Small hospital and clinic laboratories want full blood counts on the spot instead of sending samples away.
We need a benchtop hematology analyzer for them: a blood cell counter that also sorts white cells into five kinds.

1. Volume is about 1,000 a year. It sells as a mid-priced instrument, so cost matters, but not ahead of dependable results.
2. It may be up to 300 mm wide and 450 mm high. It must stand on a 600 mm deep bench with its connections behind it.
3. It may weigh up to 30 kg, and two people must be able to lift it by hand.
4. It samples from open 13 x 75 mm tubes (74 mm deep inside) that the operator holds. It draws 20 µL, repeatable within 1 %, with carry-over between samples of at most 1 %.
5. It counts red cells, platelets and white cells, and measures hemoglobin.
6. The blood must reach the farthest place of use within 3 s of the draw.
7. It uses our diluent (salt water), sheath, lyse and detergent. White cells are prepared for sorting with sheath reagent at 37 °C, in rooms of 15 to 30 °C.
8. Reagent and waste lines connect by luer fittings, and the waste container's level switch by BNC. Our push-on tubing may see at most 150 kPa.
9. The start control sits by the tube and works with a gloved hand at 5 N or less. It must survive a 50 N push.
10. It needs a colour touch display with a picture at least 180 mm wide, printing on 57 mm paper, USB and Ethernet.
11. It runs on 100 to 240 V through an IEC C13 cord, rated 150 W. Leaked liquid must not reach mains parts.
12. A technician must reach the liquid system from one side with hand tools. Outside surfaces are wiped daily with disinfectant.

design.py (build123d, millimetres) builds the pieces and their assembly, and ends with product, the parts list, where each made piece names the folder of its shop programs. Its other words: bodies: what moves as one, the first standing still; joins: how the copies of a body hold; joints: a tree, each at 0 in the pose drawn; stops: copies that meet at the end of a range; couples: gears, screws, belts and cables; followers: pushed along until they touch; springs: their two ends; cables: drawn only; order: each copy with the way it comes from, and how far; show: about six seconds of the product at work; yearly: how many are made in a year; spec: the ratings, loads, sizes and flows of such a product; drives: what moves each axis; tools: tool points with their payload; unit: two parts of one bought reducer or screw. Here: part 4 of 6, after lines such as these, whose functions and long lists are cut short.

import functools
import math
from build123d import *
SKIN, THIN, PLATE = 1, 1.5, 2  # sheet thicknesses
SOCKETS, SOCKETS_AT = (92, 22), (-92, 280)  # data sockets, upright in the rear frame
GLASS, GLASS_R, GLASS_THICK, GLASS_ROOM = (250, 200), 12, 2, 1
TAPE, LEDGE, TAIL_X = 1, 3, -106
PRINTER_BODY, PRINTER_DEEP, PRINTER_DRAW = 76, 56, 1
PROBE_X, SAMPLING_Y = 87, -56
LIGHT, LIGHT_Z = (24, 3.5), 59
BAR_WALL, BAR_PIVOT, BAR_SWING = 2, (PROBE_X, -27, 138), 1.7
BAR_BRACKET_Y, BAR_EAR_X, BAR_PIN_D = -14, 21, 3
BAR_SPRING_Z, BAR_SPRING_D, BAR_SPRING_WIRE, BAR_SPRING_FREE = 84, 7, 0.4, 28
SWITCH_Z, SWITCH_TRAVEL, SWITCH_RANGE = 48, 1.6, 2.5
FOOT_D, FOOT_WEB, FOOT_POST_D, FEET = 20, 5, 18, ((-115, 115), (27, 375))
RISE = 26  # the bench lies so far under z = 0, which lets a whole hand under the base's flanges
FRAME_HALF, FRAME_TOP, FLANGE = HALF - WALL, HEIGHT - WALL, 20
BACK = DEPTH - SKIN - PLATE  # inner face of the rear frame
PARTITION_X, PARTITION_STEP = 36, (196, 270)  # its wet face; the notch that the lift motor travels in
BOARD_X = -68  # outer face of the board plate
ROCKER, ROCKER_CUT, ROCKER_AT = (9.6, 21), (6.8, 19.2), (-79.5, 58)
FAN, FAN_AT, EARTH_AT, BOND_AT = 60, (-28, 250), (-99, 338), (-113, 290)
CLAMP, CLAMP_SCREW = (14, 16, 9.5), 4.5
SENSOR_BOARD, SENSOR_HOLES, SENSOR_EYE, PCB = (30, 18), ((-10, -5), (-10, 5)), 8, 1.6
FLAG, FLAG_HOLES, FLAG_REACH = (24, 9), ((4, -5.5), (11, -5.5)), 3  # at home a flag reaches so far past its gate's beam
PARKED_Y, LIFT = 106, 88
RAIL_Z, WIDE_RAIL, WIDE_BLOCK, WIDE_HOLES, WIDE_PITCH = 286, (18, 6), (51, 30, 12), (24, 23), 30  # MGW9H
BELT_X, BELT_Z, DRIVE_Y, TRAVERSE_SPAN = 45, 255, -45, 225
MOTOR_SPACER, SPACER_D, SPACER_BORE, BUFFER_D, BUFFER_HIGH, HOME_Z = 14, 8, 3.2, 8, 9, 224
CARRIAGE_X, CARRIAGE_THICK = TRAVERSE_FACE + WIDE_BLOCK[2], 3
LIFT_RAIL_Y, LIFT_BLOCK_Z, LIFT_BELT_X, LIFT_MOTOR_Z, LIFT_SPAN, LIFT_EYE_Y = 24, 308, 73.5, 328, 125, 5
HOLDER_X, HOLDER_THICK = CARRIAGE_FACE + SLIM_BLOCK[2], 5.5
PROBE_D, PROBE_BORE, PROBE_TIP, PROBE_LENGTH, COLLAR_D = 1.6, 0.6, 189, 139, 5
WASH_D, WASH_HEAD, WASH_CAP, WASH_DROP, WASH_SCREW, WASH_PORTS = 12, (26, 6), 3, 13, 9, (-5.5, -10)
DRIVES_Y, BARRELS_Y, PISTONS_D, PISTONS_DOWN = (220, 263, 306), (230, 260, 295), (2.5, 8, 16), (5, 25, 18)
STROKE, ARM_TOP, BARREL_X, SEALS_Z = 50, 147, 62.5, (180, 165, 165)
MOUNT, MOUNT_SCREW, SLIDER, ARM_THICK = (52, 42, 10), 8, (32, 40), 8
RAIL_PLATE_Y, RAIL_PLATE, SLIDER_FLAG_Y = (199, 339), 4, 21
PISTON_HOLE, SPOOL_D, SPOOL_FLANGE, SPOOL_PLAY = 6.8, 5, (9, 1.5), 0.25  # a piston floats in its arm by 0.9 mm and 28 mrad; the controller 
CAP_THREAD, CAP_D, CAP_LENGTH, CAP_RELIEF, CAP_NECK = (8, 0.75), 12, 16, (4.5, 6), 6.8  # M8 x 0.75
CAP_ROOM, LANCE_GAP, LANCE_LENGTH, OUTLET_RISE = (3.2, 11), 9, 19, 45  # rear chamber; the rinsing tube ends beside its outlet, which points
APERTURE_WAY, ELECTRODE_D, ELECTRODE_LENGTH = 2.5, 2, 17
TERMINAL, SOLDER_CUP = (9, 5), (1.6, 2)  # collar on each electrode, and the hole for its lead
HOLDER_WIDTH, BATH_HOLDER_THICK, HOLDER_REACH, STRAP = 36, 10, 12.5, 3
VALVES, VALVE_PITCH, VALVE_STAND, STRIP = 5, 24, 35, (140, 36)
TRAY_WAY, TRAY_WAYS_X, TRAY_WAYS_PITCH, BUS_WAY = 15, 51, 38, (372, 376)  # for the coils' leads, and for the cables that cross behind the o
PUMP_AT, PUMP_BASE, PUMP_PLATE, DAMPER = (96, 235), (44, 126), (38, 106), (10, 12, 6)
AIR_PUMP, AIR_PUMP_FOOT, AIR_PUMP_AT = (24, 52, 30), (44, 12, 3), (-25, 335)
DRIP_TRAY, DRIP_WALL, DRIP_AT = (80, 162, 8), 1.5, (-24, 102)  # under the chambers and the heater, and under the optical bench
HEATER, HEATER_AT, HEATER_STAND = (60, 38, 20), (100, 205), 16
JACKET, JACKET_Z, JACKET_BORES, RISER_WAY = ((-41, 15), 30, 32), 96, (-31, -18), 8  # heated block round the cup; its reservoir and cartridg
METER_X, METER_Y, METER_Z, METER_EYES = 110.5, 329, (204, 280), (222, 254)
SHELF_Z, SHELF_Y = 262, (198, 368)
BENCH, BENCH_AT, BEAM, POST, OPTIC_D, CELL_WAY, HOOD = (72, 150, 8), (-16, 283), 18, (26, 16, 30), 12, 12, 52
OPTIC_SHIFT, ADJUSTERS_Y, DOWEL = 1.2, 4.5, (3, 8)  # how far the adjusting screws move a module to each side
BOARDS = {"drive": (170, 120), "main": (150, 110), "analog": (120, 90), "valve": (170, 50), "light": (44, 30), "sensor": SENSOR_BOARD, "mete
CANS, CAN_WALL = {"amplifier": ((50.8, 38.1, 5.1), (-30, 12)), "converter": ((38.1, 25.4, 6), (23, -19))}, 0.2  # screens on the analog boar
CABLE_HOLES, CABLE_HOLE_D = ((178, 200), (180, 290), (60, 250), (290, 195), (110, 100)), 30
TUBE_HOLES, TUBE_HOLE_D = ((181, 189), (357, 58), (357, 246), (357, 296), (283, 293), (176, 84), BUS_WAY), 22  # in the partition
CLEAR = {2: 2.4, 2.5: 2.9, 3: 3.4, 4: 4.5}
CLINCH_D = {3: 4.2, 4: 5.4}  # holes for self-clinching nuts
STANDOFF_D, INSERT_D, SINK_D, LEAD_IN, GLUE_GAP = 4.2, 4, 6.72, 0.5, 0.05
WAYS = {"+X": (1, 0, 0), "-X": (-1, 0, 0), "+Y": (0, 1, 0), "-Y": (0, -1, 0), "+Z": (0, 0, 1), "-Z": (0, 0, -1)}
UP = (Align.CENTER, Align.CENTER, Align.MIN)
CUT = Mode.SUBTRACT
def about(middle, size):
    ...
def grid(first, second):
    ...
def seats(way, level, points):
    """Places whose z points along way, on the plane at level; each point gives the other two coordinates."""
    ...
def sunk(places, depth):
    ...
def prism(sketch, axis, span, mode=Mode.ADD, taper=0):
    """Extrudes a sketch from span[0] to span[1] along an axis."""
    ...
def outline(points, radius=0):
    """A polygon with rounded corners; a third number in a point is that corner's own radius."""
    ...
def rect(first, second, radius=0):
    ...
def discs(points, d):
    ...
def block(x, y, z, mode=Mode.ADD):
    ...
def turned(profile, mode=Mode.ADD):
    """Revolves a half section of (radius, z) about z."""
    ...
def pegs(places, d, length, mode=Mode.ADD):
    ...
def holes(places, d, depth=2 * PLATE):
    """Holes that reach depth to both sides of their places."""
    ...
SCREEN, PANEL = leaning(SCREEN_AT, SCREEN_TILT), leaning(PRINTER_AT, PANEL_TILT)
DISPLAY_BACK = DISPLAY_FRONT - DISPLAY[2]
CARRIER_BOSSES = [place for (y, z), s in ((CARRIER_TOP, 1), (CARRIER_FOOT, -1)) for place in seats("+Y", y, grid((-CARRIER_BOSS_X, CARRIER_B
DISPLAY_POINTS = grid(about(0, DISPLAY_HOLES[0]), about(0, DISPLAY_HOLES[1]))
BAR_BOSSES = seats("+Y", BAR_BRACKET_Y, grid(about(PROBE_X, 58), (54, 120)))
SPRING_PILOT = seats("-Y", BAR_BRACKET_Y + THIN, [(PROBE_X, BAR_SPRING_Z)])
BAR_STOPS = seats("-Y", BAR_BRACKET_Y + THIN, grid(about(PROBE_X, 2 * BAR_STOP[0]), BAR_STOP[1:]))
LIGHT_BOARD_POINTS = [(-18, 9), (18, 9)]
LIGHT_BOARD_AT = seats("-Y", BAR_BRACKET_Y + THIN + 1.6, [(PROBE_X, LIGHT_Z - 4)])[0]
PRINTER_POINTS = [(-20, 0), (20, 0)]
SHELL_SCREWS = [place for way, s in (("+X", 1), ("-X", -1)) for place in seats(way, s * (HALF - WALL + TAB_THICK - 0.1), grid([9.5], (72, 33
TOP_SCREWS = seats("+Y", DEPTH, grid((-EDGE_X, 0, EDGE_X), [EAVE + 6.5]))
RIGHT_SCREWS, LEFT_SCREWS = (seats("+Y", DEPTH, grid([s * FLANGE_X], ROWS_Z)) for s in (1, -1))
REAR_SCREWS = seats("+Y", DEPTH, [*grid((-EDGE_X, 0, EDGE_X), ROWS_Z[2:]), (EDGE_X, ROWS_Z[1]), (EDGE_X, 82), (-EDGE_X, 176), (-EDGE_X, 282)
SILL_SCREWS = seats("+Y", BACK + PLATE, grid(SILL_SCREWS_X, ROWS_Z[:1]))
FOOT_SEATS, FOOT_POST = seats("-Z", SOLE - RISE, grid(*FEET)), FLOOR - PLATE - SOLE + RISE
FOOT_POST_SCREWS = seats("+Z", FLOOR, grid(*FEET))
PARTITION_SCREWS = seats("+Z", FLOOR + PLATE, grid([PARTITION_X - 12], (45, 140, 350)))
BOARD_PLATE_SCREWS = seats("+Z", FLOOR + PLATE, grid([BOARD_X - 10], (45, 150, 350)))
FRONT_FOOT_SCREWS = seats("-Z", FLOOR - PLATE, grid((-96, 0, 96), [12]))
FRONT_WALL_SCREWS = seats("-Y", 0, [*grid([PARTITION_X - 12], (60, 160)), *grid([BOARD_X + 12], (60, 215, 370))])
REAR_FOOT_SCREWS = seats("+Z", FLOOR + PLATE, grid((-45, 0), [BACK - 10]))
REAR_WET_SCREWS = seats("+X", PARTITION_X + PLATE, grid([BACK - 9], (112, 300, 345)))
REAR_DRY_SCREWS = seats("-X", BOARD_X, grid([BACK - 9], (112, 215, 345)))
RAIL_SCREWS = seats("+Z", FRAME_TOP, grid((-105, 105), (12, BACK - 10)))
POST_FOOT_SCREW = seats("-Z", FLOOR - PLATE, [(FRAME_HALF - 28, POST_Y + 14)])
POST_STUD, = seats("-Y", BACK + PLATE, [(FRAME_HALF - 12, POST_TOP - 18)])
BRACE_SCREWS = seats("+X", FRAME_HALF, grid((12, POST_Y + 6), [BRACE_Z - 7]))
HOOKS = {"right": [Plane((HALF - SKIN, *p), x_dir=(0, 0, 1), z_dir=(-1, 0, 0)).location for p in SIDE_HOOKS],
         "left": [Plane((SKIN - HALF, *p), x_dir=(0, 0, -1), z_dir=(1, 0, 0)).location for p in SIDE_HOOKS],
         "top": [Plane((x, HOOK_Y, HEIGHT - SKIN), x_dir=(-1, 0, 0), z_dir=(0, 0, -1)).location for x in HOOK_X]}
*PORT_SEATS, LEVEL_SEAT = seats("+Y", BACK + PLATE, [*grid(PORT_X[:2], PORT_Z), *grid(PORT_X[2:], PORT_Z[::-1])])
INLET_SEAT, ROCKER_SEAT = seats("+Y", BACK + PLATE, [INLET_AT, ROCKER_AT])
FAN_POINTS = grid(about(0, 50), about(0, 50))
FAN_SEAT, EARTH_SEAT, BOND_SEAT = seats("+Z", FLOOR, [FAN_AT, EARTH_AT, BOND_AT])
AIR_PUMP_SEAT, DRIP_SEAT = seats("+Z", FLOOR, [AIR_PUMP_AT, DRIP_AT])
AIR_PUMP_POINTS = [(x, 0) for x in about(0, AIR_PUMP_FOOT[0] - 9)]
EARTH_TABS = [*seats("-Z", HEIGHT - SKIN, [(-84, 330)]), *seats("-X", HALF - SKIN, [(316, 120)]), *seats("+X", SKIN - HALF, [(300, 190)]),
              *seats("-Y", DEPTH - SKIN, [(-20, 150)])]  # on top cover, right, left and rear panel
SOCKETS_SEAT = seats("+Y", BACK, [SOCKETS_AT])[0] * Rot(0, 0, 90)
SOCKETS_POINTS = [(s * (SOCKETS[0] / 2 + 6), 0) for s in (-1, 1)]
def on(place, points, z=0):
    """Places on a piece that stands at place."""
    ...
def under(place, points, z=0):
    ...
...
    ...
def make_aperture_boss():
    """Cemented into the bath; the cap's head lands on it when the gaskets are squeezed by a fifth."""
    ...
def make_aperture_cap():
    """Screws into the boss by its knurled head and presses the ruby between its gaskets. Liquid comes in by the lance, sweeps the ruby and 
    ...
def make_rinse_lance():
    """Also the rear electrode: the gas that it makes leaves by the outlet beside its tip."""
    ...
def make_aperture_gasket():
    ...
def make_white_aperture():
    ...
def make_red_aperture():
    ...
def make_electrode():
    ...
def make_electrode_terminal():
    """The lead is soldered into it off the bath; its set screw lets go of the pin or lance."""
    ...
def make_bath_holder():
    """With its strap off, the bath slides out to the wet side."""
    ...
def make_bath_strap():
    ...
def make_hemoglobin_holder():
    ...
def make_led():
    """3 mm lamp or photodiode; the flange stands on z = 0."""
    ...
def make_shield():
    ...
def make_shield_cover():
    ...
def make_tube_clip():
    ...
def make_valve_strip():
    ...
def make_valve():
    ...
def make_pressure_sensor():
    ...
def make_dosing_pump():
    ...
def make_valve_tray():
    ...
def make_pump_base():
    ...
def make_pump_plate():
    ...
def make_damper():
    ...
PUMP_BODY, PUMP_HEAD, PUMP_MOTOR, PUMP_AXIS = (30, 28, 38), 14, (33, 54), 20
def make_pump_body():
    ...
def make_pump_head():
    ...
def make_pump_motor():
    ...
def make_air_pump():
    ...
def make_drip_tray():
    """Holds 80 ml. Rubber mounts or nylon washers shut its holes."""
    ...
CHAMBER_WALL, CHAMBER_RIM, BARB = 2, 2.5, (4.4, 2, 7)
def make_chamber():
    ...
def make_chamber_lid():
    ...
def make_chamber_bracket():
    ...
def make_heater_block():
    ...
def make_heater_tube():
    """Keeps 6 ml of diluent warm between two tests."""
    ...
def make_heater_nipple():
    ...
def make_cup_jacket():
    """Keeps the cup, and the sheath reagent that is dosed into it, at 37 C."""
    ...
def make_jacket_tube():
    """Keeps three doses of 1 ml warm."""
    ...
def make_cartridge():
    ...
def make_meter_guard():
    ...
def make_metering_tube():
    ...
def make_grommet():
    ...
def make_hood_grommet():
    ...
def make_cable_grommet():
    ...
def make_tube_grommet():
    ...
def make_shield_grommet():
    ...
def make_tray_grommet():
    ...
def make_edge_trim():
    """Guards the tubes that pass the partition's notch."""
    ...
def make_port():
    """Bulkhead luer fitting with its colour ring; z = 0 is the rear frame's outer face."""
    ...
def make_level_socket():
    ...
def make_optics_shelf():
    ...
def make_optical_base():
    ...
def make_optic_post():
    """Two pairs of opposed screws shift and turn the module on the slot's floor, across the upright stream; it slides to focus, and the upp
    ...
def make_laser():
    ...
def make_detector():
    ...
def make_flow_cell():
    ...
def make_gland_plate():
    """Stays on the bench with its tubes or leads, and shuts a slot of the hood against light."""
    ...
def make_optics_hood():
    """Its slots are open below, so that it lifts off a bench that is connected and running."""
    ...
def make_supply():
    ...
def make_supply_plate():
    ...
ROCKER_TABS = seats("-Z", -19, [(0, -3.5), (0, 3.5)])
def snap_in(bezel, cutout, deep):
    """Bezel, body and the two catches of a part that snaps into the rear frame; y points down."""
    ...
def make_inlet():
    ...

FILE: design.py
def make_mains_switch():
    with BuildPart() as switch:
        snap_in(ROCKER, ROCKER_CUT, 14)
        prism(outline([(-7.5, 2), (7.5, 2), (7.5, 5), (0, 3.2), (-7.5, 2.6)]), "X", (-2.7, 2.7))
        pegs(sunk(ROCKER_TABS, 5), 3, 5)
    return switch.part


TAG_THICK, TAG_REACH, TAB, LOCK_WASHER = 0.8, 9, (6.3, 9), (8, 4.3, 0.5)
TAG_BLADES = [Rot(0, 0, 72 * k) * Pos(TAG_REACH, 0, TAB[1]) for k in range(5)]


def earth_blade(place, foot):
    """A 6.3 blade that ends at place, with its foot on z = 0."""
    extrude(Plane(place) * rect(about(0, TAG_THICK), about(0, TAB[0])), -TAB[1])
    extrude(Plane(place).offset(-TAB[1]) * rect((-foot, 0), about(0, TAB[0])), TAG_THICK)


def make_earth_lug():
    with BuildPart() as lug:
        prism(discs([(0, 0)], 8) + rect((-2, 2), (0, 12)) - discs([(0, 0)], 4.3), "Z", (0, TAG_THICK))
        pegs(seats("+Y", 7, [(0, 2.2)]), 4.4, 7)
    return lug.part


def make_earth_tag():
    with BuildPart() as tag:
        for blade in TAG_BLADES:
            earth_blade(blade, TAG_REACH)
        Hole(4.3 / 2)
    return tag.part


def make_earth_tab():
    with BuildPart() as tab:
        earth_blade(Pos(0, 0, TAB[1]), 10)
    return tab.part


def make_fan():
    with BuildPart() as fan:
        prism(rect(about(0, FAN), about(0, FAN), 4) - discs([(0, 0)], FAN - 3), "Z", (0, 15))
        Cylinder(13, 15, align=UP)
        with PolarLocations(20, 7):
            Box(18.5, 9, 1, rotation=(35, 0, 0), align=(Align.CENTER, Align.MIN, Align.MIN))
        holes(on(Location(), FAN_POINTS), CLEAR[3], 15)
    return fan.part


def make_sockets():
    """Four USB-A sockets and one RJ45."""
    with BuildPart() as sockets:
        prism(rect(about(0, SOCKETS[0]), about(0, SOCKETS[1]), 1), "Z", (-20, 3))
        block(about(0, SOCKETS[0] + 22), (-6, 6), (-2.5, 0))
        for x, y in grid((-32, -10), (-4.5, 4.5)):
            block(about(x, 12.5), about(y, 5.1), (-6, 3), CUT)
        block((18, 30), (-5, 5), (-12, 3), CUT)
        holes(on(Location(), SOCKETS_POINTS), CLEAR[3])
    return sockets.part


def board(name):
    with BuildPart() as pcb:
        with BuildSketch():
            Rectangle(*BOARDS[name])
            with Locations(*board_points(name)):
                Circle(1.6, mode=CUT)
        extrude(amount=PCB)
    return pcb.part


def make_drive_board():
    return board("drive")


def make_main_board():
    return board("main")


def make_analog_board():
    return board("analog")


def make_valve_board():
    return board("valve")


def make_light_board():
    return board("light")


def make_sensor_board():
    return board("sensor")


def make_meter_board():
    return board("meter")


def make_can(name):
    """A soldered frame and its snap-on lid, drawn as one."""
    long, wide, high = CANS[name][0]
    with BuildPart() as can:
        Box(long, wide, high, align=UP)
        Box(long - 2 * CAN_WALL, wide - 2 * CAN_WALL, high - CAN_WALL, align=UP, mode=CUT)
    return can.part


# ================================================================ standard fasteners
HEADS = {("ISO7045", 2): (4, 1.6), ("ISO7045", 2.5): (5, 2.1), ("ISO4762", 3): (5.5, 3), ("ISO7380", 3): (5.7, 1.65), ("ISO7380", 4): (7.6, 2.2), ("ISO7045", 3): (5.6, 2.4), ("ISO7045", 4): (8, 3.1), ("ISO10642", 3): (6.72, 1.86)}
NUTS = {"ISO10511 M3": (3, 5.5, 4), "ISO4032 M4": (4, 7, 3.2), "ISO4035 M6": (6, 10, 3.2), "ISO4035 M10x0.75": (10, 16, 5)}
CLINCH_BODY, WASHERS = {3: (6.3, 1.5), 4: (7.9, 2)}, {2.5: (6, 2.7, 0.5), 3: (7, 3.2, 0.5), 4: (9, 4.3, 0.8)}
TOOTHED_WASHER, WIDE_WASHER = (6, 3.2, 0.4), (9, 3.2, PISTON_WASHER)


@functools.cache
def make_fastener(name):
    standard, size = name.split()
    d, length = (float(v) for v in (size.lstrip("M") + "x0").split("x")[:2])
    r = d / 2
    if standard in ("ISO7089", "NYLON"):
        return ring(*WASHERS[d])
    if standard == "ISO7093":
        return ring(*WIDE_WASHER)
    if standard == "ISO2338":
        with BuildPart() as part:
            Cylinder(r, length, align=UP)
            chamfer(part.edges().filter_by(GeomType.CIRCLE), 0.1 * d)
        return part.part
    if standard == "CLINCH":
        (body, high), shank = CLINCH_BODY[d], CLINCH_D[d] / 2
        with BuildPart() as part:
            turned([(r, -0.9), (shank, -0.9), (shank, 0), (body / 2, 0), (body / 2, high), (r, high)])
        return part.part
    if standard in ("STANDOFF", "INSERT"):
        with BuildPart() as part:
            turned([(r, 0), *((STANDOFF_D / 2, z) if standard == "STANDOFF" else (INSERT_D / 2, -z) for z in (0, length)), (r, length if standard == "STANDOFF" else -length)])
        return part.part
    with BuildPart() as part:
        if name in NUTS:
            with BuildSketch():
                RegularPolygon(NUTS[name][1] / 2, 6, major_radius=False)
                Circle(r, mode=CUT)
            extrude(amount=NUTS[name][2])
            return part.part
        head, high = HEADS.get((standard, d), (d, 0))
        shank = [(0, -length), (0.76 * r, -length), (r, 0.12 * d - length)]
        top = {"ISO4762": [(r, 0), (head / 2, 0), (head / 2, high, 0.3)], "ISO7380": [(r, 0), (head / 2, 0), (head / 2, 0.25), (0.8 * r + 0.3, high)],
               "ISO7045": [(r, 0), (head / 2, 0), (head / 2, high, 0.55 * high)], "ISO10642": [(r, -high), (head / 2, 0)], "ISO4026": [(r, 0)]}[standard]
        turned([*shank, *top, (0, top[-1][1])])
        if standard == "ISO7045":
            for x, y in ((d, 0.22 * d), (0.22 * d, d)):
                block(about(0, x), about(0, y), (0.45 * high, high), CUT)
        else:
            with BuildSketch(Plane.XY.offset(top[-1][1])):
                RegularPolygon(d * {"ISO4762": 0.41, "ISO4026": 0.25}.get(standard, 0.32), 6, major_radius=False)
            extrude(amount=-0.36 * d, mode=CUT)
    return part.part


def make_clip():
    with BuildPart() as clip:
        prism(discs([(0, 0)], 6) - discs([(0, 0)], 2.3) - outline([(0, -0.95), (3, -1.4), (3, 1.4), (0, 0.95)]), "Z", (0, 0.6))
    return clip.part


# ================================================================ assembly
HERE = Pos(0, 0, RISE)  # raises the whole instrument, so that its feet stand on z = 0


def parked(places):
    return [PARKED * place for place in places]


def within(parents, places):
    return [parent * place for parent in parents for place in places]


HOLDER = PARKED * HOLDER_AT
STEPPERS = [TRAVERSE_MOTOR_AT * Rot(0, 0, 180), PARKED * LIFT_MOTOR_AT * Rot(0, 0, 90)]
PULLEYS = [TRAVERSE_BELT_AT * Rot(0, 0, 180), PARKED * LIFT_BELT_AT * Rot(0, 0, 90)]
IDLERS = [TRAVERSE_BELT_AT * Pos(TRAVERSE_SPAN, 0), PARKED * LIFT_BELT_AT * Pos(LIFT_SPAN, 0)]
SCREW_STEPPERS = [mount * Pos(0, 0, MOUNT[2]) * Rot(180, 0, 0) for mount in MOTOR_MOUNTS]
BEARINGS = [mount * Pos(0, 0, MOUNT[2] - BEARING[2]) for mount in FOOT_MOUNTS]
SENSORS = [TRAVERSE_SENSOR_AT, PARKED * LIFT_SENSOR_AT, *SYRINGE_SENSORS, PARKED * STATION_SENSOR_AT]
GATES = [*within(SENSORS, [Pos(SENSOR_EYE, 0, PCB)]), *on(METER_BOARD_AT, METER_GATES, PCB)]
FLAGS = [PARKED * TRAVERSE_FLAG_AT, HOLDER * LIFT_FLAG_AT, *within(SLIDERS, [SLIDER_FLAG_AT])]
WASH = PARKED * WASH_AT
APERTURES = within(VESSELS[1:], [APERTURE_SEAT])
CAPS = within(sunk(APERTURES, -SEAL_STACK), [Rot(0, 0, -OUTLET_RISE)])
STUBS = [*within([WASH], WASH_STUBS), *within(VESSELS, BATH_STUBS)[:-1], *within(CAPS, [CAP_OUTLET])]  # the red cells' bath needs only one at its rim
LANCES, STRAPS, FITTINGS = sunk(CAPS, -LANCE_GAP), within(BATH_HOLDERS, [STRAP_AT]), within(BARRELS[:1], SAMPLE_PORTS)
ELECTRODES = within(VESSELS[1:], [BATH_ELECTRODE])
TERMINALS = [*within(sunk(ELECTRODES, TERMINAL[1] + 1 - ELECTRODE_LENGTH), [Rot(0, 0, 90)]), *within(sunk(APERTURES, -SEAL_STACK - CAP_LENGTH - 0.5), [Rot(0, 0, 90)])]
LEDS = sunk(within([HB_AT], [eye * Rot(180, 0, 0) for eye in HB_EYES]), 1)
DAMPERS = [*on(PUMP_BASE_AT, DAMPER_POINTS, PLATE), *on(BENCH_SEAT, BENCH_POINTS, -DAMPER[1])]
PUMP_MOTOR_AT = PUMP_SEAT * seats("+Y", PUMP_BODY[1] / 2, [(0, PUMP_AXIS)])[0]
POSTS = within([BENCH_SEAT], OPTIC_POSTS)
OPTICS = [post * seats("+Y", POST[1] / 2, [(0, BEAM)])[0] for post in POSTS]
HEATER_ENDS = [HEATER_SEAT * HEATER_BORE, *behind([HEATER_SEAT * HEATER_BORE], HEATER[0])]
JACKET_ENDS = [JACKET_AT * JACKET_RESERVOIR, *behind([JACKET_AT * JACKET_RESERVOIR], JACKET[2])]
CARTRIDGES = [HEATER_SEAT * CARTRIDGE_BORE, JACKET_AT * JACKET_CARTRIDGE]
BENCH_GLANDS = within([BENCH_SEAT], GLAND_PLATES)
CAN_SEATS = {name: BOARD_SEATS["analog"] * Pos(*point, PCB) for name, (_, point) in CANS.items()}
METERING_TUBE_AT = METER_AT * Pos(0, 0, -7)
BAR_PIN_AT, = seats("+X", PROBE_X, [BAR_PIVOT[1:]])
BAR_SPRING_AT, = seats("+Y", BAR_FLOOR, [(PROBE_X, BAR_SPRING_Z)])
SWITCH_AT, = seats("-Y", BAR_BRACKET_Y + THIN, [(PROBE_X, SWITCH_Z)])
CARRIAGE_WASHERS = parked(on(WIDE_BLOCK_AT, WIDE_POINTS, WIDE_BLOCK[2] + CARRIAGE_THICK))
WASH_WASHERS = on(WASH, WASH_POINTS, WASH_SLEEVE_LENGTH)
SPOOLS = sunk(PISTONS, PISTON_WASHER)
DRIP_WASHERS = on(DRIP_SEAT, BENCH_POINTS, DRIP_WALL)
DRIP_TRAYS = [DRIP_SEAT, Pos(*BENCH_AT, SHELF_Z)]
EARTH_STUDS = [EARTH_SEAT, BOND_SEAT]  # the first takes the inlet's wire alone

FASTENERS = {  # the screws of probe arm, syringe drives, pump and fan go in with medium threadlocker, except where they bear on plastics
    # covers and front
    "Top cover washer": ("ISO7089 M4", TOP_SCREWS),
    "Top cover screw": ("ISO7045 M4x8", sunk(TOP_SCREWS, -WASHERS[4][2])),
    "Side panel washer": ("ISO7089 M4", RIGHT_SCREWS + LEFT_SCREWS),
    "Side panel screw": ("ISO7045 M4x8", sunk(RIGHT_SCREWS + LEFT_SCREWS, -WASHERS[4][2])),
    "Rear panel washer": ("ISO7089 M4", REAR_SCREWS),
    "Rear panel screw": ("ISO7045 M4x8", sunk(REAR_SCREWS, -WASHERS[4][2])),
    "Sill screw": ("ISO7045 M2x4", SILL_SCREWS),
    "Shell screw": ("ISO10642 M3x6", SHELL_SCREWS),
    "Shell insert": ("INSERT M3x6", CARRIER_BOSSES + BAR_BOSSES),
    "Carrier screw": ("ISO7380 M3x6", sunk(CARRIER_BOSSES, -SKIN)),
    "Display screw": ("ISO7380 M3x4", under(SCREEN.location, DISPLAY_POINTS, DISPLAY_BACK - SKIN)),
    "Printer screw": ("ISO7045 M3x8", under(PANEL.location, PRINTER_POINTS, -PRINTER_DEEP - PRINTER_DRAW - THIN)),
    "Bar bracket screw": ("ISO7380 M3x6", sunk(BAR_BOSSES, -THIN)),
    "Spring pilot": ("STANDOFF M3x16", SPRING_PILOT),
    "Bar stop": ("STANDOFF M3x20", BAR_STOPS),
    "Light board screw": ("ISO7380 M3x5", under(LIGHT_BOARD_AT, LIGHT_BOARD_POINTS)),
    # chassis
    "Foot post screw": ("ISO7380 M4x8", FOOT_POST_SCREWS),
    "Foot screw": ("ISO7045 M4x12", sunk(FOOT_SEATS, -FOOT_WEB)),
    "Partition screw": ("ISO7380 M4x6", PARTITION_SCREWS),
    "Board plate screw": ("ISO7380 M4x6", BOARD_PLATE_SCREWS),
    "Front frame screw": ("ISO7380 M4x6", FRONT_FOOT_SCREWS + FRONT_WALL_SCREWS),
    "Rear frame screw": ("ISO7380 M4x6", REAR_FOOT_SCREWS + REAR_WET_SCREWS + REAR_DRY_SCREWS),
    "Top rail screw": ("ISO7380 M4x6", RAIL_SCREWS),
    "Post screw": ("ISO7380 M4x6", POST_FOOT_SCREW),
    "Post nut": ("ISO4032 M4", sunk([POST_STUD], -2 * PLATE)),
    "Brace screw": ("ISO7380 M3x5", BRACE_SCREWS),
    # probe arm
    "Traverse plate screw": ("ISO7380 M4x6", TRAVERSE_SCREWS),
    "Traverse rail screw": ("ISO4762 M3x6", on(WIDE_RAIL_AT, WIDE_RAIL_POINTS[::2], 1.5)),
    "Buffer screw": ("ISO7380 M3x14", sunk(TRAVERSE_BUFFERS + parked(LIFT_BUFFER), -BUFFER_HIGH)),
    "Traverse motor screw": ("ISO7380 M3x8", on(TRAVERSE_DRIVE, MOTOR_POINTS)),
    "Pulley screw": ("ISO4026 M3x4", within(PULLEYS, [PULLEY_SCREW])),
    "Tension screw": ("ISO7380 M3x6", on(IDLER_PLATE_AT, IDLER_SLOTS, PLATE)),
    "Traverse idler screw": ("ISO7380 M3x14", sunk(IDLERS[:1], -IDLER_WIDTH / 2)),
    "Carriage washer": ("ISO7089 M3", CARRIAGE_WASHERS),
    "Carriage screw": ("ISO7380 M3x6", sunk(CARRIAGE_WASHERS, -WASHERS[3][2])),
    "Traverse clamp screw": ("ISO7380 M3x10", parked(under(TRAVERSE_CLAMP_AT, CLAMP_POINTS, -CARRIAGE_THICK))),
    "Lift rail screw": ("ISO4762 M3x6", parked(on(SLIM_RAIL_AT, SLIM_RAIL_POINTS, 3))),
    "Lift motor screw": ("ISO7380 M3x6", parked(on(LIFT_DRIVE, MOTOR_POINTS))),
    "Lift idler screw": ("ISO4762 M3x35", sunk(IDLERS[1:], -IDLER_WIDTH / 2)),
    "Lift idler nut": ("ISO10511 M3", parked(under(LIFT_IDLER_SEAT, [(0, 0)], -CARRIAGE_THICK))),
    "Guard screw": ("ISO7380 M3x5", parked(GUARD_SCREWS)),
    "Chain arm screw": ("ISO7380 M3x5", parked(CHAIN_ARM_SCREWS)),
    "Wash washer": ("ISO7089 M2.5", WASH_WASHERS),
    "Wash screw": ("ISO7045 M2.5x14", sunk(WASH_WASHERS, -WASHERS[2.5][2])),
    "Holder screw": ("ISO4762 M3x8", on(HOLDER, HOLDER_POINTS, HOLDER_THICK)),
    "Lift clamp screw": ("ISO4762 M3x14", on(HOLDER * LIFT_CLAMP_AT, CLAMP_POINTS, CLAMP[2])),
    "Collar screw": ("ISO4026 M3x4", [HOLDER * COLLAR_SCREW]),
    "Flag screw": ("ISO7380 M3x4", [hole for flag in FLAGS for hole in on(flag, FLAG_HOLES, SKIN)]),
    "Sensor screw": ("ISO7380 M3x5", [hole for sensor in SENSORS for hole in under(sensor, SENSOR_HOLES)]),
    "Chain tray screw": ("ISO7380 M3x5", CHAIN_TRAY_SCREWS),
    "Station screw": ("ISO7380 M3x5", STATION_SCREWS),

    # syringes
    "Syringe plate screw": ("ISO7380 M3x6", SYRINGE_SCREWS),
    "Syringe rail screw": ("ISO4762 M3x6", [hole for rail_at in SYRINGE_RAILS for hole in on(rail_at, SYRINGE_RAIL_POINTS, 3)]),
    "Rail plate screw": ("ISO7380 M3x10", sunk(within(MOTOR_MOUNTS + FOOT_MOUNTS, MOUNT_BACK_HOLES), -RAIL_PLATE)),
    "Slider screw": ("ISO4762 M3x30", within(SLIDERS, SLIDER_SCREWS)),
    "Motor mount screw": ("ISO7380 M3x8", sunk(within(MOTOR_MOUNTS, MOUNT_HOLES), -PLATE)),
    "Foot mount screw": ("ISO7380 M3x8", sunk(within(FOOT_MOUNTS, MOUNT_HOLES), -PLATE)),
    "Syringe motor screw": ("ISO4762 M3x10", [hole for mount in MOTOR_MOUNTS for hole in under(mount, MOTOR_POINTS, CAP_SINK[1])]),
    "Nut screw": ("ISO4762 M3x8", [hole for slider in SLIDERS for hole in on(slider, NUT_POINTS, SLIDER_TOP + 3.5)]),
    "Piston washer": ("ISO7093 M3", SPOOLS),
    "Piston screw": ("ISO4762 M3x16", behind(SPOOLS, SPOOL_LENGTH + SPOOL_FLANGE[1])),
    "Sample barrel standoff": ("STANDOFF M3x16", SAMPLE_STANDOFFS),
    "Sample barrel screw": ("ISO7045 M3x25", SAMPLE_SCREWS),
    "Barrel standoff": ("STANDOFF M3x25", BARREL_STANDOFFS),
    "Barrel screw": ("ISO7045 M3x8", BARREL_SCREWS),
    # fluidics
    "Bath holder screw": ("ISO7380 M3x8", BATH_HOLDER_SCREWS),
    "Strap screw": ("ISO7380 M3x8", [hole for strap in STRAPS for hole in on(strap, STRAP_POINTS, STRAP)]),
    "Bath set screw": ("ISO4026 M4x5", sunk(within(BATH_HOLDERS, [BATH_SET_SCREW]), 0.05)),
    "Hemoglobin set screw": ("ISO4026 M3x4", sunk([HB_AT * HB_SET_SCREW], 0.05)),
    "Terminal screw": ("ISO4026 M3x4", within(TERMINALS, [TERMINAL_SCREW])),
    "Tube clip screw": ("ISO7380 M3x5", CLIP_SCREWS),
    "Shield screw": ("ISO7380 M3x8", sunk(SHIELD_SCREWS, -TOOTHED_WASHER[2])),
    "Strip standoff": ("STANDOFF M3x35", [place for strip in STRIPS for place in on(strip, STRIP_ENDS, -VALVE_STAND)]),
    "Strip screw": ("ISO7045 M3x6", [place for strip in STRIPS for place in on(strip, STRIP_ENDS, PLATE)]),
    "Valve screw": ("ISO7045 M3x6", [place for valve in STRIP_SEATS for place in on(valve, VALVE_HOLES, PLATE)]),
    "Tray screw": ("ISO7380 M3x5", TRAY_SCREWS),
    "Pump base screw": ("ISO7045 M3x6", on(PUMP_BASE_AT, PUMP_BASE_POINTS, PLATE)),
    "Pump plate screw": ("ISO7045 M3x6", on(PUMP_PLATE_AT, DAMPER_POINTS, PLATE)),
    "Pump screw": ("ISO7045 M3x6", under(PUMP_SEAT, PUMP_POINTS, -PLATE)),
    "Chamber screw": ("ISO7045 M3x6", [ear for chamber in CHAMBERS for ear in on(chamber, CHAMBER_EARS, CHAMBER_RIM)]),
    "Chamber bracket screw": ("ISO7380 M3x5", CHAMBER_BRACKET_SCREWS),
    "Air pump screw": ("ISO7045 M3x8", on(AIR_PUMP_SEAT, AIR_PUMP_POINTS, AIR_PUMP_FOOT[2])),
    "Drip tray washer": ("NYLON M3", DRIP_WASHERS),
    "Drip tray screw": ("ISO7045 M3x6", sunk(DRIP_WASHERS, -WASHERS[3][2])),
    "Heater standoff": ("STANDOFF M3x16", HEATER_STANDOFFS),
    "Heater screw": ("ISO4762 M3x25", on(HEATER_SEAT, HEATER_POINTS, HEATER[2])),
    "Meter standoff": ("STANDOFF M3x16", METER_STANDOFFS),
    "Meter screw": ("ISO7380 M3x6", sunk(METER_STANDOFFS, METER_X - FRAME_HALF - THIN)),
    "Meter board screw": ("ISO7380 M3x5", under(METER_BOARD_AT, METER_BOARD_POINTS)),
    "Port nut": ("ISO4035 M6", [under(port, [(0, 0)], -PLATE)[0] for port in PORT_SEATS]),
    "Level socket nut": ("ISO4035 M10x0.75", under(LEVEL_SEAT, [(0, 0)], -PLATE)),
    # optics and electrics
    "Shelf screw": ("ISO7380 M4x6", SHELF_DRY_SCREWS + SHELF_WET_SCREWS),
    "Bench screw": ("ISO4762 M3x12", on(BENCH_SEAT, BENCH_POINTS, BENCH[2])),
    "Optic post screw": ("ISO7380 M3x12", [hole for post in POSTS for hole in under(post, POST_POINTS, -BENCH[2])]),
    "Optic set screw": ("ISO4026 M4x5", within(POSTS, [POST_SET_SCREW])),
    "Optic adjuster": ("ISO4026 M3x8", within(POSTS, sunk(ADJUSTERS, POST[0] / 2 - OPTIC_D / 2 - 8))),
    "Optic dowel": ("ISO2338 3x8", [hole for post in POSTS for hole in on(post, POST_DOWELS, -DOWEL[1] / 2)]),
    "Flow cell screw": ("ISO4762 M3x10", on(BENCH_SEAT * CELL_AT, CELL_POINTS, 4)),
    "Gland plate screw": ("ISO7380 M3x6", [hole for plate in BENCH_GLANDS for hole in on(plate, GLAND_PLATE_POINTS, SKIN)]),
    "Hood screw": ("ISO7380 M3x6", within([BENCH_SEAT], HOOD_SCREWS)),
    "Supply screw": ("ISO7380 M3x5", under(SUPPLY_SEAT, SUPPLY_POINTS, -PLATE)),
    "Fan screw": ("ISO4762 M3x20", on(FAN_SEAT, FAN_POINTS, 15)),
    "Earth nut": ("ISO4032 M4", sunk(EARTH_STUDS, -TAG_THICK - LOCK_WASHER[2])),
    "Sockets screw": ("ISO7380 M3x6", under(SOCKETS_SEAT, SOCKETS_POINTS, -2.5)),
    "Supply plate screw": ("ISO7380 M3x6", SUPPLY_PLATE_SCREWS),
    "Small clinch nut": ("CLINCH M3", [place for _, place in CLINCH_NUTS[3]]),
    "Large clinch nut": ("CLINCH M4", [place for _, place in CLINCH_NUTS[4]]),
    "Board standoff": ("STANDOFF M3x8", board_standoffs(*BOARD_SEATS)),
    "Board screw": ("ISO7045 M3x6", [hole for name, seat in BOARD_SEATS.items() for hole in on(seat, board_points(name), PCB)]),
}


def make_stud():
    with BuildPart() as stud:
        Cylinder(2, 12, align=UP)
    return stud.part


def at(places, piece):
    return [HERE * place * piece for place in places]


def fitted(name):
    standard, places = FASTENERS[name]
    return at(places, make_fastener(standard))


if __name__ == "__main__":
    assembly = Compound(children=[
        HERE * make_base(),  # Base-1
        *at(sunk(FOOT_SEATS, FOOT_POST), make_foot_post()),  # Foot post
        *at(FOOT_SEATS, make_foot()),  # Foot
        HERE * make_front_frame(),  # Front frame-1
        HERE * make_rear_frame(),  # Rear frame-1
        HERE * make_partition(),  # Partition-1
        HERE * make_board_plate(),  # Board plate-1
        *at([Location(), Pos(0, BACK + PLATE, 0) * Rot(0, 0, 180)], make_top_rail()),  # Top rail
        HERE * make_brace(),  # Brace-1
        HERE * make_rear_post(),  # Rear post-1
        HERE * make_top_cover(),  # Top cover-1
        HERE * make_right_panel(),  # Right panel-1
        HERE * make_left_panel(),  # Left panel-1
        HERE * make_rear_panel(),  # Rear panel-1
        *at([*HOOKS["right"], *HOOKS["left"], *HOOKS["top"]], make_cover_hook()),  # Cover hook
        HERE * make_front_shell(),  # Front shell-1
        HERE * Pos(PROBE_X, SAMPLING_Y, 0) * make_tube_guide(),  # Tube guide-1
        HERE * SCREEN.location * make_touch_glass(),  # Touch glass-1
        HERE * SCREEN.offset(-GLASS_THICK - TAPE).location * make_glass_tape(),  # Glass tape-1
        HERE * SCREEN.offset(DISPLAY_BACK).location * make_display(),  # Display-1
        HERE * make_display_carrier(),  # Display carrier-1
        HERE * PANEL.location * make_printer(),  # Printer-1
        HERE * PANEL.location * make_printer_door(),  # Printer door-1
        HERE * PANEL.location * make_printer_clamp(),  # Printer clamp-1
        HERE * Pos(PROBE_X, 0, 0) * make_aspirate_bar(),  # Aspirate bar-1
        HERE * seats("-Y", BAR_FLOOR, [(PROBE_X, LIGHT_Z)])[0] * make_light_lens(),  # Light lens-1
        HERE * make_bar_bracket(),  # Bar bracket-1
        HERE * BAR_PIN_AT * make_bar_pin(),  # Bar pin-1
        *at([BAR_PIN_AT * Rot(turn, 0, 0) * Pos(0, 0, BAR_PIN_GRIP / 2 + 0.02) for turn in (0, 180)], make_clip()),  # Pin clip
        HERE * BAR_SPRING_AT * make_bar_spring(),  # Bar spring-1
        HERE * LIGHT_BOARD_AT * make_light_board(),  # Light board-1
        HERE * SWITCH_AT * make_start_switch(),  # Start switch-1
        HERE * SWITCH_AT * make_switch_plunger(),  # Switch plunger-1
        HERE * make_traverse_plate(),  # Traverse plate-1
        HERE * WIDE_RAIL_AT * make_traverse_rail(),  # Traverse rail-1
        HERE * PARKED * WIDE_BLOCK_AT * make_traverse_block(),  # Traverse block-1
        *at(TRAVERSE_BUFFERS + parked(LIFT_BUFFER), make_buffer()),  # Buffer
        *at(on(TRAVERSE_MOTOR_AT, MOTOR_POINTS), make_motor_spacer()),  # Motor spacer
        *at(STEPPERS, make_stepper()),  # Stepper
        *at(STEPPERS, make_stepper_shaft()),  # Stepper shaft
        *at(PULLEYS, make_pulley()),  # Pulley
        *at(IDLERS, make_idler()),  # Idler
        *at(sunk(IDLERS, IDLER_WIDTH / 2), make_idler_hub()),  # Idler hub
        HERE * IDLER_PLATE_AT * make_idler_plate(),  # Idler plate-1
        HERE * make_station_strip(),  # Station strip-1
        HERE * TRAVERSE_BELT_AT * make_traverse_belt(),  # Traverse belt-1
        HERE * PARKED * TRAVERSE_CLAMP_AT * make_traverse_clamp(),  # Traverse clamp-1
        HERE * PARKED * make_carriage_plate(),  # Carriage plate-1
        HERE * PARKED * make_lift_guard(),  # Lift guard-1
        HERE * PARKED * make_chain_arm(),  # Chain arm-1
        HERE * make_chain_tray(),  # Chain tray-1
        HERE * PARKED * SLIM_RAIL_AT * make_lift_rail(),  # Lift rail-1
        HERE * PARKED * SLIM_RAIL_AT * Pos(LIFT / 2, 0) * make_lift_block(),  # Lift block-1
        HERE * PARKED * LIFT_IDLER_SEAT * make_idler_spacer(),  # Idler spacer-1
        HERE * PARKED * LIFT_BELT_AT * make_lift_belt(),  # Lift belt-1
        HERE * HOLDER * make_probe_holder(),  # Probe holder-1
        HERE * HOLDER * LIFT_CLAMP_AT * make_lift_clamp(),  # Lift clamp-1
        HERE * HOLDER * COLLAR_SEAT * make_probe_collar(),  # Probe collar-1
        HERE * Pos(PROBE_X, PARKED_Y, PROBE_TIP) * make_probe(),  # Probe-1
        HERE * WASH * make_wash_block(),  # Wash block-1
        HERE * WASH * Pos(0, 0, WASH_SEAL_TOP - 0.7) * oring(PROBE_D, 1),  # Probe seal-1
        HERE * WASH * Pos(0, 0, WASH_HEAD[1]) * make_wash_cap(),  # Wash cap-1
        *at(on(WASH, WASH_POINTS), make_wash_sleeve()),  # Wash sleeve
        *at(STUBS, make_tube_stub()),  # Tube stub
        *at(FLAGS, make_home_flag()),  # Home flag
        *at(SENSORS, make_sensor_board()),  # Sensor board
        *at(GATES, make_photo_gate()),  # Photo gate
        HERE * make_syringe_plate(),  # Syringe plate-1
        HERE * make_rail_plate(),  # Rail plate-1
        *at(SYRINGE_RAILS, make_syringe_rail()),  # Syringe rail
        *at(within(SLIDERS, [LONG_BLOCK_AT]), make_syringe_block()),  # Syringe block
        *at(MOTOR_MOUNTS, make_motor_mount()),  # Motor mount
        *at(FOOT_MOUNTS, make_foot_mount()),  # Foot mount
        *at(SCREW_STEPPERS, make_screw_stepper()),  # Screw stepper
        *at(SCREW_STEPPERS, make_lead_screw()),  # Lead screw
        *at(sunk(SLIDERS, -SLIDER_TOP), make_lead_nut()),  # Lead nut
        *at(SLIDERS, make_slider()),  # Slider
        *at(BEARINGS, make_bearing_outer()),  # Bearing outer ring
        *at(BEARINGS, make_bearing_inner()),  # Bearing inner ring
        *at(SPOOLS, make_piston_spool()),  # Piston spool
        HERE * PISTONS[0] * make_piston_foot(),  # Piston foot-1
        HERE * PISTONS[0] * Pos(0, 0, PISTON_FOOT[1] - PISTON_FOOT[2]) * make_sample_piston(),  # Sample piston-1
        HERE * PISTONS[1] * make_lyse_piston(),  # Lyse piston-1
        HERE * PISTONS[2] * make_diluent_piston(),  # Diluent piston-1
        HERE * BARRELS[0] * make_sample_barrel(),  # Sample barrel-1
        *at(FITTINGS, make_barb_fitting()),  # Barb fitting
        HERE * BARRELS[1] * make_small_barrel(),  # Small barrel-1
        HERE * BARRELS[2] * make_large_barrel(),  # Large barrel-1
        HERE * BARRELS[0] * make_seal_bush(),  # Seal bush-1
        HERE * BARRELS[1] * make_lyse_bush(),  # Lyse bush-1
        HERE * BARRELS[2] * make_diluent_bush(),  # Diluent bush-1
        HERE * BARRELS[1] * Pos(0, 0, seal_seat(PISTONS_D[1])[1]) * make_lyse_ring(),  # Lyse ring-1
        HERE * BARRELS[2] * Pos(0, 0, seal_seat(PISTONS_D[2])[1]) * make_diluent_ring(),  # Diluent ring-1
        HERE * BARRELS[0] * make_sample_seal(),  # Sample seal-1
        HERE * BARRELS[1] * Pos(0, 0, 1.35) * oring(PISTONS_D[1], 2),  # Lyse seal-1
        HERE * BARRELS[2] * Pos(0, 0, 1.35) * oring(PISTONS_D[2], 2),  # Diluent seal-1
        HERE * make_shield(),  # Shield-1
        HERE * make_shield_cover(),  # Shield cover-1
        *at(SHIELD_SCREWS, ring(*TOOTHED_WASHER)),  # Shield washer
        *at(CLIPS, make_tube_clip()),  # Tube clip
        *at(BATH_HOLDERS, make_bath_holder()),  # Bath holder
        *at(STRAPS, make_bath_strap()),  # Bath strap
        HERE * VESSELS[0] * make_mixing_cup(),  # Mixing cup-1
        *at(VESSELS[1:], make_counting_bath()),  # Counting bath
        *at(sunk([*APERTURES, *sunk(APERTURES, -GASKET_SQUEEZED - RUBY)], (GASKET - GASKET_SQUEEZED) / 2), make_aperture_gasket()),  # Aperture gasket
        HERE * APERTURES[0] * Pos(0, 0, GASKET_SQUEEZED) * make_white_aperture(),  # White cell aperture-1
        HERE * APERTURES[1] * Pos(0, 0, GASKET_SQUEEZED) * make_red_aperture(),  # Red cell aperture-1
        *at(APERTURES, make_aperture_boss()),  # Aperture boss
        *at(CAPS, make_aperture_cap()),  # Aperture cap
        *at(LANCES, make_rinse_lance()),  # Rinse lance
        *at(ELECTRODES, make_electrode()),  # Electrode
        *at(TERMINALS, make_electrode_terminal()),  # Electrode terminal
        HERE * HB_AT * make_hemoglobin_holder(),  # Hemoglobin holder-1
        HERE * LEDS[0] * make_led(),  # Hemoglobin lamp-1
        HERE * LEDS[1] * make_led(),  # Hemoglobin photodiode-1
        *at(STRIPS, make_valve_strip()),  # Valve strip
        *at(VALVE_SEATS.values(), make_valve()),  # Valve
        HERE * GAUGE_SEAT * make_pressure_sensor(),  # Pressure sensor-1
        HERE * DOSE_SEAT * make_dosing_pump(),  # Dosing pump-1
        HERE * make_valve_tray(),  # Valve tray-1
        HERE * BOARD_SEATS["valve"] * make_valve_board(),  # Valve board-1
        HERE * PUMP_BASE_AT * make_pump_base(),  # Pump base-1
        HERE * PUMP_PLATE_AT * make_pump_plate(),  # Pump plate-1
        *at(DAMPERS, make_damper()),  # Damper
        HERE * PUMP_SEAT * make_pump_body(),  # Pump body-1
        HERE * PUMP_SEAT * make_pump_head(),  # Pump head-1
        HERE * PUMP_MOTOR_AT * make_pump_motor(),  # Pump motor-1
        HERE * AIR_PUMP_SEAT * make_air_pump(),  # Air pump-1
        *at(DRIP_TRAYS, make_drip_tray()),  # Drip tray
        HERE * make_chamber_bracket(),  # Chamber bracket-1
        *at(CHAMBERS, make_chamber()),  # Chamber
        *at(sunk(CHAMBERS, -CHAMBER_RIM), make_chamber_lid()),  # Chamber lid
        HERE * HEATER_SEAT * make_heater_block(),  # Heater block-1
        HERE * HEATER_ENDS[0] * Pos(0, 0, -HEATER[0]) * make_heater_tube(),  # Heater tube-1
        HERE * JACKET_AT * make_cup_jacket(),  # Cup jacket-1
        HERE * JACKET_ENDS[0] * Pos(0, 0, -JACKET[2]) * make_jacket_tube(),  # Jacket tube-1
        *at(HEATER_ENDS + JACKET_ENDS, make_heater_nipple()),  # Heater nipple
        *at(CARTRIDGES, make_cartridge()),  # Heating cartridge
        HERE * make_meter_guard(),  # Meter guard-1
        HERE * METER_BOARD_AT * make_meter_board(),  # Meter board-1
        HERE * METERING_TUBE_AT * make_metering_tube(),  # Metering tube-1
        *at(sunk([METER_AT], 0) + sunk([METER_AT], METER_Z[0] - METER_Z[1] + THIN), make_grommet()),  # Grommet

        *at(within(BENCH_GLANDS, HOOD_WAYS), make_hood_grommet()),  # Hood grommet
        *at(seats("+X", BOARD_X, CABLE_HOLES), make_cable_grommet()),  # Cable grommet
        *at(seats("+X", PARTITION_X - PLATE, TUBE_HOLES) + seats("+X", BOARD_X, [BUS_WAY]), make_tube_grommet()),  # Tube grommet
        *at(seats("+X", PARTITION_X - PLATE, SHIELD_WAYS), make_shield_grommet()),  # Shield grommet
        *at(TRAY_WAYS, make_tray_grommet()),  # Tray grommet
        HERE * make_edge_trim(),  # Edge trim-1
        HERE * PORT_SEATS[0] * make_port(),  # Detergent port-1
        HERE * PORT_SEATS[1] * make_port(),  # Sheath port-1
        HERE * PORT_SEATS[2] * make_port(),  # Diluent port-1
        HERE * PORT_SEATS[3] * make_port(),  # Lyse port-1
        HERE * PORT_SEATS[4] * make_port(),  # Waste port-1
        HERE * LEVEL_SEAT * make_level_socket(),  # Level socket-1
        HERE * make_optics_shelf(),  # Optics shelf-1
        HERE * BENCH_SEAT * make_optical_base(),  # Optical base-1
        *at(POSTS, make_optic_post()),  # Optic post
        HERE * OPTICS[0] * make_laser(),  # Laser-1
        *at(OPTICS[1:], make_detector()),  # Scatter detector
        HERE * BENCH_SEAT * CELL_AT * make_flow_cell(),  # Flow cell-1
        *at(BENCH_GLANDS, make_gland_plate()),  # Gland plate
        HERE * BENCH_SEAT * make_optics_hood(),  # Optics hood-1
        HERE * SUPPLY_SEAT * make_supply_plate(),  # Supply plate-1
        HERE * SUPPLY_SEAT * make_supply(),  # Supply-1
        HERE * INLET_SEAT * make_inlet(),  # Mains inlet-1
        HERE * ROCKER_SEAT * make_mains_switch(),  # Mains switch-1
        *at(sunk(EARTH_STUDS, PLATE), make_stud()),  # Earth stud
        HERE * POST_STUD * make_stud(),  # Post stud-1
        HERE * EARTH_SEAT * make_earth_lug(),  # Earth lug-1
        HERE * BOND_SEAT * make_earth_tag(),  # Earth tag-1
        *at(sunk(EARTH_STUDS, -TAG_THICK), ring(*LOCK_WASHER)),  # Toothed washer
        *at(EARTH_TABS, make_earth_tab()),  # Earth tab
        HERE * FAN_SEAT * make_fan(),  # Fan-1
        HERE * SOCKETS_SEAT * make_sockets(),  # Data sockets-1
        HERE * BOARD_SEATS["drive"] * make_drive_board(),  # Drive board-1
        HERE * BOARD_SEATS["main"] * make_main_board(),  # Main board-1
        HERE * BOARD_SEATS["analog"] * make_analog_board(),  # Analog board-1
        HERE * CAN_SEATS["amplifier"] * make_can("amplifier"),  # Amplifier can-1
        HERE * CAN_SEATS["converter"] * make_can("converter"),  # Converter can-1
        *fitted("Top cover washer"),  # Top cover washer
        *fitted("Top cover screw"),  # Top cover screw
        *fitted("Side panel washer"),  # Side panel washer
        *fitted("Side panel screw"),  # Side panel screw
        *fitted("Rear panel washer"),  # Rear panel washer
        *fitted("Rear panel screw"),  # Rear panel screw
        *fitted("Sill screw"),  # Sill screw
        *fitted("Shell screw"),  # Shell screw
        *fitted("Shell insert"),  # Shell insert
        *fitted("Carrier screw"),  # Carrier screw
        *fitted("Display screw"),  # Display screw
        *fitted("Printer screw"),  # Printer screw
        *fitted("Bar bracket screw"),  # Bar bracket screw
        *fitted("Spring pilot"),  # Spring pilot
        *fitted("Bar stop"),  # Bar stop
        *fitted("Light board screw"),  # Light board screw
        *fitted("Foot post screw"),  # Foot post screw
        *fitted("Foot screw"),  # Foot screw
        *fitted("Partition screw"),  # Partition screw
        *fitted("Board plate screw"),  # Board plate screw
        *fitted("Front frame screw"),  # Front frame screw
        *fitted("Rear frame screw"),  # Rear frame screw
        *fitted("Top rail screw"),  # Top rail screw
        *fitted("Post screw"),  # Post screw
        *fitted("Post nut"),  # Post nut
        *fitted("Brace screw"),  # Brace screw
        *fitted("Traverse plate screw"),  # Traverse plate screw
        *fitted("Traverse rail screw"),  # Traverse rail screw
        *fitted("Buffer screw"),  # Buffer screw
        *fitted("Traverse motor screw"),  # Traverse motor screw
        *fitted("Pulley screw"),  # Pulley screw
        *fitted("Tension screw"),  # Tension screw
        *fitted("Traverse idler screw"),  # Traverse idler screw
        *fitted("Carriage washer"),  # Carriage washer
        *fitted("Carriage screw"),  # Carriage screw
        *fitted("Traverse clamp screw"),  # Traverse clamp screw
        *fitted("Lift rail screw"),  # Lift rail screw
        *fitted("Lift motor screw"),  # Lift motor screw
        *fitted("Lift idler screw"),  # Lift idler screw
        *fitted("Lift idler nut"),  # Lift idler nut
        *fitted("Guard screw"),  # Guard screw
        *fitted("Chain arm screw"),  # Chain arm screw
        *fitted("Wash washer"),  # Wash washer
        *fitted("Wash screw"),  # Wash screw
        *fitted("Holder screw"),  # Holder screw
        *fitted("Lift clamp screw"),  # Lift clamp screw
        *fitted("Collar screw"),  # Collar screw
        *fitted("Flag screw"),  # Flag screw
        *fitted("Sensor screw"),  # Sensor screw
        *fitted("Chain tray screw"),  # Chain tray screw
        *fitted("Station screw"),  # Station screw
        *fitted("Syringe plate screw"),  # Syringe plate screw
        *fitted("Syringe rail screw"),  # Syringe rail screw
        *fitted("Rail plate screw"),  # Rail plate screw
        *fitted("Slider screw"),  # Slider screw
        *fitted("Motor mount screw"),  # Motor mount screw
        *fitted("Foot mount screw"),  # Foot mount screw
        *fitted("Syringe motor screw"),  # Syringe motor screw
        *fitted("Nut screw"),  # Nut screw
        *fitted("Piston washer"),  # Piston washer
        *fitted("Piston screw"),  # Piston screw
        *fitted("Sample barrel standoff"),  # Sample barrel standoff
        *fitted("Sample barrel screw"),  # Sample barrel screw
        *fitted("Barrel standoff"),  # Barrel standoff
        *fitted("Barrel screw"),  # Barrel screw
        *fitted("Bath holder screw"),  # Bath holder screw
        *fitted("Strap screw"),  # Strap screw
        *fitted("Bath set screw"),  # Bath set screw
        *fitted("Hemoglobin set screw"),  # Hemoglobin set screw
        *fitted("Terminal screw"),  # Terminal screw
        *fitted("Tube clip screw"),  # Tube clip screw
        *fitted("Shield screw"),  # Shield screw
        *fitted("Strip standoff"),  # Strip standoff
        *fitted("Strip screw"),  # Strip screw
        *fitted("Valve screw"),  # Valve screw
        *fitted("Tray screw"),  # Tray screw
        *fitted("Pump base screw"),  # Pump base screw
        *fitted("Pump plate screw"),  # Pump plate screw
        *fitted("Pump screw"),  # Pump screw
        *fitted("Chamber screw"),  # Chamber screw
        *fitted("Chamber bracket screw"),  # Chamber bracket screw
        *fitted("Air pump screw"),  # Air pump screw
        *fitted("Drip tray washer"),  # Drip tray washer
        *fitted("Drip tray screw"),  # Drip tray screw
        *fitted("Heater standoff"),  # Heater standoff
        *fitted("Heater screw"),  # Heater screw
        *fitted("Meter standoff"),  # Meter standoff
        *fitted("Meter screw"),  # Meter screw
        *fitted("Meter board screw"),  # Meter board screw
        *fitted("Port nut"),  # Port nut
        *fitted("Level socket nut"),  # Level socket nut
        *fitted("Shelf screw"),  # Shelf screw
        *fitted("Bench screw"),  # Bench screw
        *fitted("Optic post screw"),  # Optic post screw
        *fitted("Optic set screw"),  # Optic set screw
        *fitted("Optic adjuster"),  # Optic adjuster
        *fitted("Optic dowel"),  # Optic dowel
        *fitted("Flow cell screw"),  # Flow cell screw
        *fitted("Gland plate screw"),  # Gland plate screw
        *fitted("Hood screw"),  # Hood screw
        *fitted("Supply screw"),  # Supply screw
        *fitted("Fan screw"),  # Fan screw
        *fitted("Earth nut"),  # Earth nut
        *fitted("Sockets screw"),  # Sockets screw
        *fitted("Supply plate screw"),  # Supply plate screw
        *fitted("Small clinch nut"),  # Small clinch nut
        *fitted("Large clinch nut"),  # Large clinch nut
        *fitted("Board standoff"),  # Board standoff
        *fitted("Board screw"),  # Board screw
    ])


# ================================================================ product
def copies(name, *numbers):
    """Copies by number; all of them for a fastener."""
    return [f"{name}-{k}" for k in numbers or range(1, len(FASTENERS[name][1]) + 1)]


def first(name, count):
    return copies(name, *range(1, count + 1))


def axis_of(place):
    return [round(v, 4) + 0 for v in Plane(place).z_dir]


def put(names, way, travel=40, **more):
    return {"put": [names] if isinstance(names, str) else names, "from": list(WAYS[way]) if isinstance(way, str) else way, "travel": travel, **more}


def start(*names):
    return {"put": list(names)}


def opened(names):
    """Grommets are folded, and spring open in their holes"""
    return {"put": names, "in_place": "opened"}


def drive(name, *numbers, back=False, **more):
    """Steps that put fasteners in along their own axes."""
    standard, places = FASTENERS[name]
    ways = {}
    for k in numbers or range(1, len(places) + 1):
        ways.setdefault(tuple(-v if back else v for v in axis_of(places[k - 1])), []).append(f"{name}-{k}")
    length = float((standard.split()[1] + "x5").split("x")[1])
    return [put(names, list(way), length + 4, **more) for way, names in ways.items()]


def group(name, steps, way, travel=60):
    """What is built aside, and how it then goes in."""
    return [{"group": name, "steps": steps}, put("@" + name, way, travel) if not isinstance(way, tuple) else {"put": ["@" + name], "path": [list(move) for move in way]}]


def nutted(sheet):
    """Starts with a sheet, and presses its nuts in."""
    numbers = {name: [k for k, (host, _) in enumerate(CLINCH_NUTS[d], 1) if host == sheet] for d, name in NUT_NAMES.items()}
    return [start(sheet), *(step for name, own in numbers.items() if own for step in drive(name, *own))]


def put_nutted(sheet, way, travel=40):
    return group(sheet.lower(), nutted(sheet), way, travel)


def sensor_steps(k, way):
    gate = axis_of(SENSORS[k - 1])
    return [*group(f"sensor {k}", [start(f"Sensor board-{k}"), put(f"Photo gate-{k}", gate, 10)], way, 16), *drive("Sensor screw", 2 * k - 1, 2 * k)]


def flag_steps(k):
    return [put(f"Home flag-{k}", "-X", 10), *drive("Flag screw", 2 * k - 1, 2 * k)]


def stepper_steps(k, *more):
    return group(f"stepper {k}", [start(f"Stepper-{k}", f"Stepper shaft-{k}"), put(f"Pulley-{k}", "+X", 30), *drive("Pulley screw", k), *more], "-X", 40)


def rail_steps(k):
    """The block is pushed to one end for two of the rail's screws, and to the other for the rest."""
    down, name = PISTONS_DOWN[k - 1], f"Syringe block-{k}"
    return [put([f"Syringe rail-{k}", name], "+X", 20), *drive("Syringe rail screw", 4 * k - 3, 4 * k - 2, aside={name: [0, 0, down]}),
            *drive("Syringe rail screw", 4 * k - 1, 4 * k, aside={name: [0, 0, down - STROKE]}), *sensor_steps(k + 2, "-X")]


def drive_steps(k):
    return group(f"syringe drive {k}", [
        start(f"Motor mount-{k}"), put([f"Screw stepper-{k}", f"Lead screw-{k}"], "+Z", 120), *drive("Syringe motor screw", *range(4 * k - 3, 4 * k + 1)),
        *group(f"slider {k}", [start(f"Slider-{k}"), put(f"Lead nut-{k}", "+Z", 30), *drive("Nut screw", 2 * k - 1, 2 * k), *flag_steps(k + 2)], "-Z", 110),
        *group(f"foot {k}", [start(f"Foot mount-{k}"), put([f"Bearing outer ring-{k}", f"Bearing inner ring-{k}"], "+Z", 12)], "-Z", 15)], "+X", 60)


def syringe_steps(name, barrel, *more):
    """A syringe is built and leak-tested with its piston, and goes on whole."""
    return group(name.lower() + " syringe", [start(barrel), *more], "+X", 30)


def gland_steps(name):
    return [*(put(f"{name} {part}-1", "-Z", 25) for part in ("ring", "seal", "bush")), put(f"{name} piston-1", "-Z", 80)]


def reservoir_steps(tube, *nipples):
    ends = HEATER_ENDS + JACKET_ENDS
    return group(tube.lower(), [start(tube), *(put(f"Heater nipple-{k}", axis_of(ends[k - 1]), 5) for k in nipples)], "+Z", 75)


def vessel_steps(k):
    steps = [start("Mixing cup-1" if k == 1 else f"Counting bath-{k - 1}")]
    steps += [put(f"Tube stub-{n}", axis_of(STUBS[n - 1]), 8) for n in (2 * k + 1, 2 * k + 2) if n <= len(STUBS) - len(CAPS)]
    if k == 1:
        steps += group("jacket", [start("Cup jacket-1"), *reservoir_steps("Jacket tube-1", 3, 4), put("Heating cartridge-2", "-Z", 35)], "-Z", 55)
    else:
        outlet = len(STUBS) - len(CAPS) + k - 1
        steps += [put(f"Electrode-{k - 1}", "+X", 12)]
        steps += [put(name, "-X", 25) for name in (f"Aperture boss-{k - 1}", f"Aperture gasket-{k - 1}", ("White", "Red")[k - 2] + " cell aperture-1", f"Aperture gasket-{k + 1}")]
        steps += group(f"cap {k - 1}", [start(f"Aperture cap-{k - 1}"), put(f"Rinse lance-{k - 1}", "-X", 20), put(f"Tube stub-{outlet}", axis_of(STUBS[outlet - 1]), 8)], "-X", 12)
        steps += [put(f"Electrode terminal-{k - 1}", "+X", 10), put(f"Electrode terminal-{k + 1}", "-X", 15), *drive("Terminal screw", k - 1, k + 1)]
    if k == 2:
        steps += [*group("photometer", [start("Hemoglobin holder-1"), put("Hemoglobin lamp-1", "+X", 8), put("Hemoglobin photodiode-1", "-X", 8)], "+Y", 30), *drive("Hemoglobin set screw")]
    return [*group(f"vessel {k}", steps, "+X", 70), put(f"Bath strap-{k}", "+X", 10), *drive("Strap screw", 2 * k - 1, 2 * k), *drive("Bath set screw", k)]


def strip_steps(k):
    units = [f"Valve-{list(VALVE_SEATS).index(name) + 1}" if name in VALVE_SEATS else {"line pressure": "Pressure sensor-1", "dose": "Dosing pump-1"}[name]
             for name in STRIP_NAMES[VALVES * (k - 1):VALVES * k]]
    screws = range(2 * VALVES * (k - 1) + 1, 2 * VALVES * k + 1)
    return [*group(f"valve strip {k}", [start(f"Valve strip-{k}"), put(units, "-X", 25), *drive("Valve screw", *screws)], "+X", 70), *drive("Strip screw", 2 * k - 1, 2 * k)]


def cover_steps(name, hooks, tab, inside, out):
    return group(name.lower(), [start(name + "-1"), put([*copies("Cover hook", *hooks), f"Earth tab-{tab}"], inside, 10)], ((0, 12, 0), tuple(40 * v for v in WAYS[out])))


ON_PLATE, ON_TRAY = range(1, 14), range(14, 19)  # standoffs and screws of the boards
ORDER = [
    *nutted("Base-1"), put(first("Earth stud", 2), "-Z", 15), put(first("Foot post", 4), "-Z", 20), *drive("Foot post screw"), put(first("Foot", 4), "-Z", 10), *drive("Foot screw"), *drive("Sill screw"),
    *group("partition", [*nutted("Partition-1"), *drive("Strip standoff", back=True), *drive("Heater standoff", back=True), opened(first("Tube grommet", len(TUBE_HOLES))), put("Edge trim-1", "-Y", 8)], "+Z", 20), *drive("Partition screw"),
    put("Fan-1", "+Z", 20), *drive("Fan screw"), put("Air pump-1", "+Z", 20), *drive("Air pump screw"), put("Drip tray-1", "+Z", 20), *drive("Drip tray washer"), *drive("Drip tray screw"),
    # baths
    *group("shield", [*nutted("Shield-1"), put(first("Tube clip", len(CLIPS)), "+Z", 8), *drive("Tube clip screw")], "+X", 20),
    opened(first("Shield grommet", 4)), put(first("Bath holder", 3), "+X", 20), *drive("Bath holder screw"), *vessel_steps(1), *vessel_steps(2), *vessel_steps(3),
    put("Shield cover-1", "+X", 80), put(first("Shield washer", 4), "+X", 5), *drive("Shield screw"),
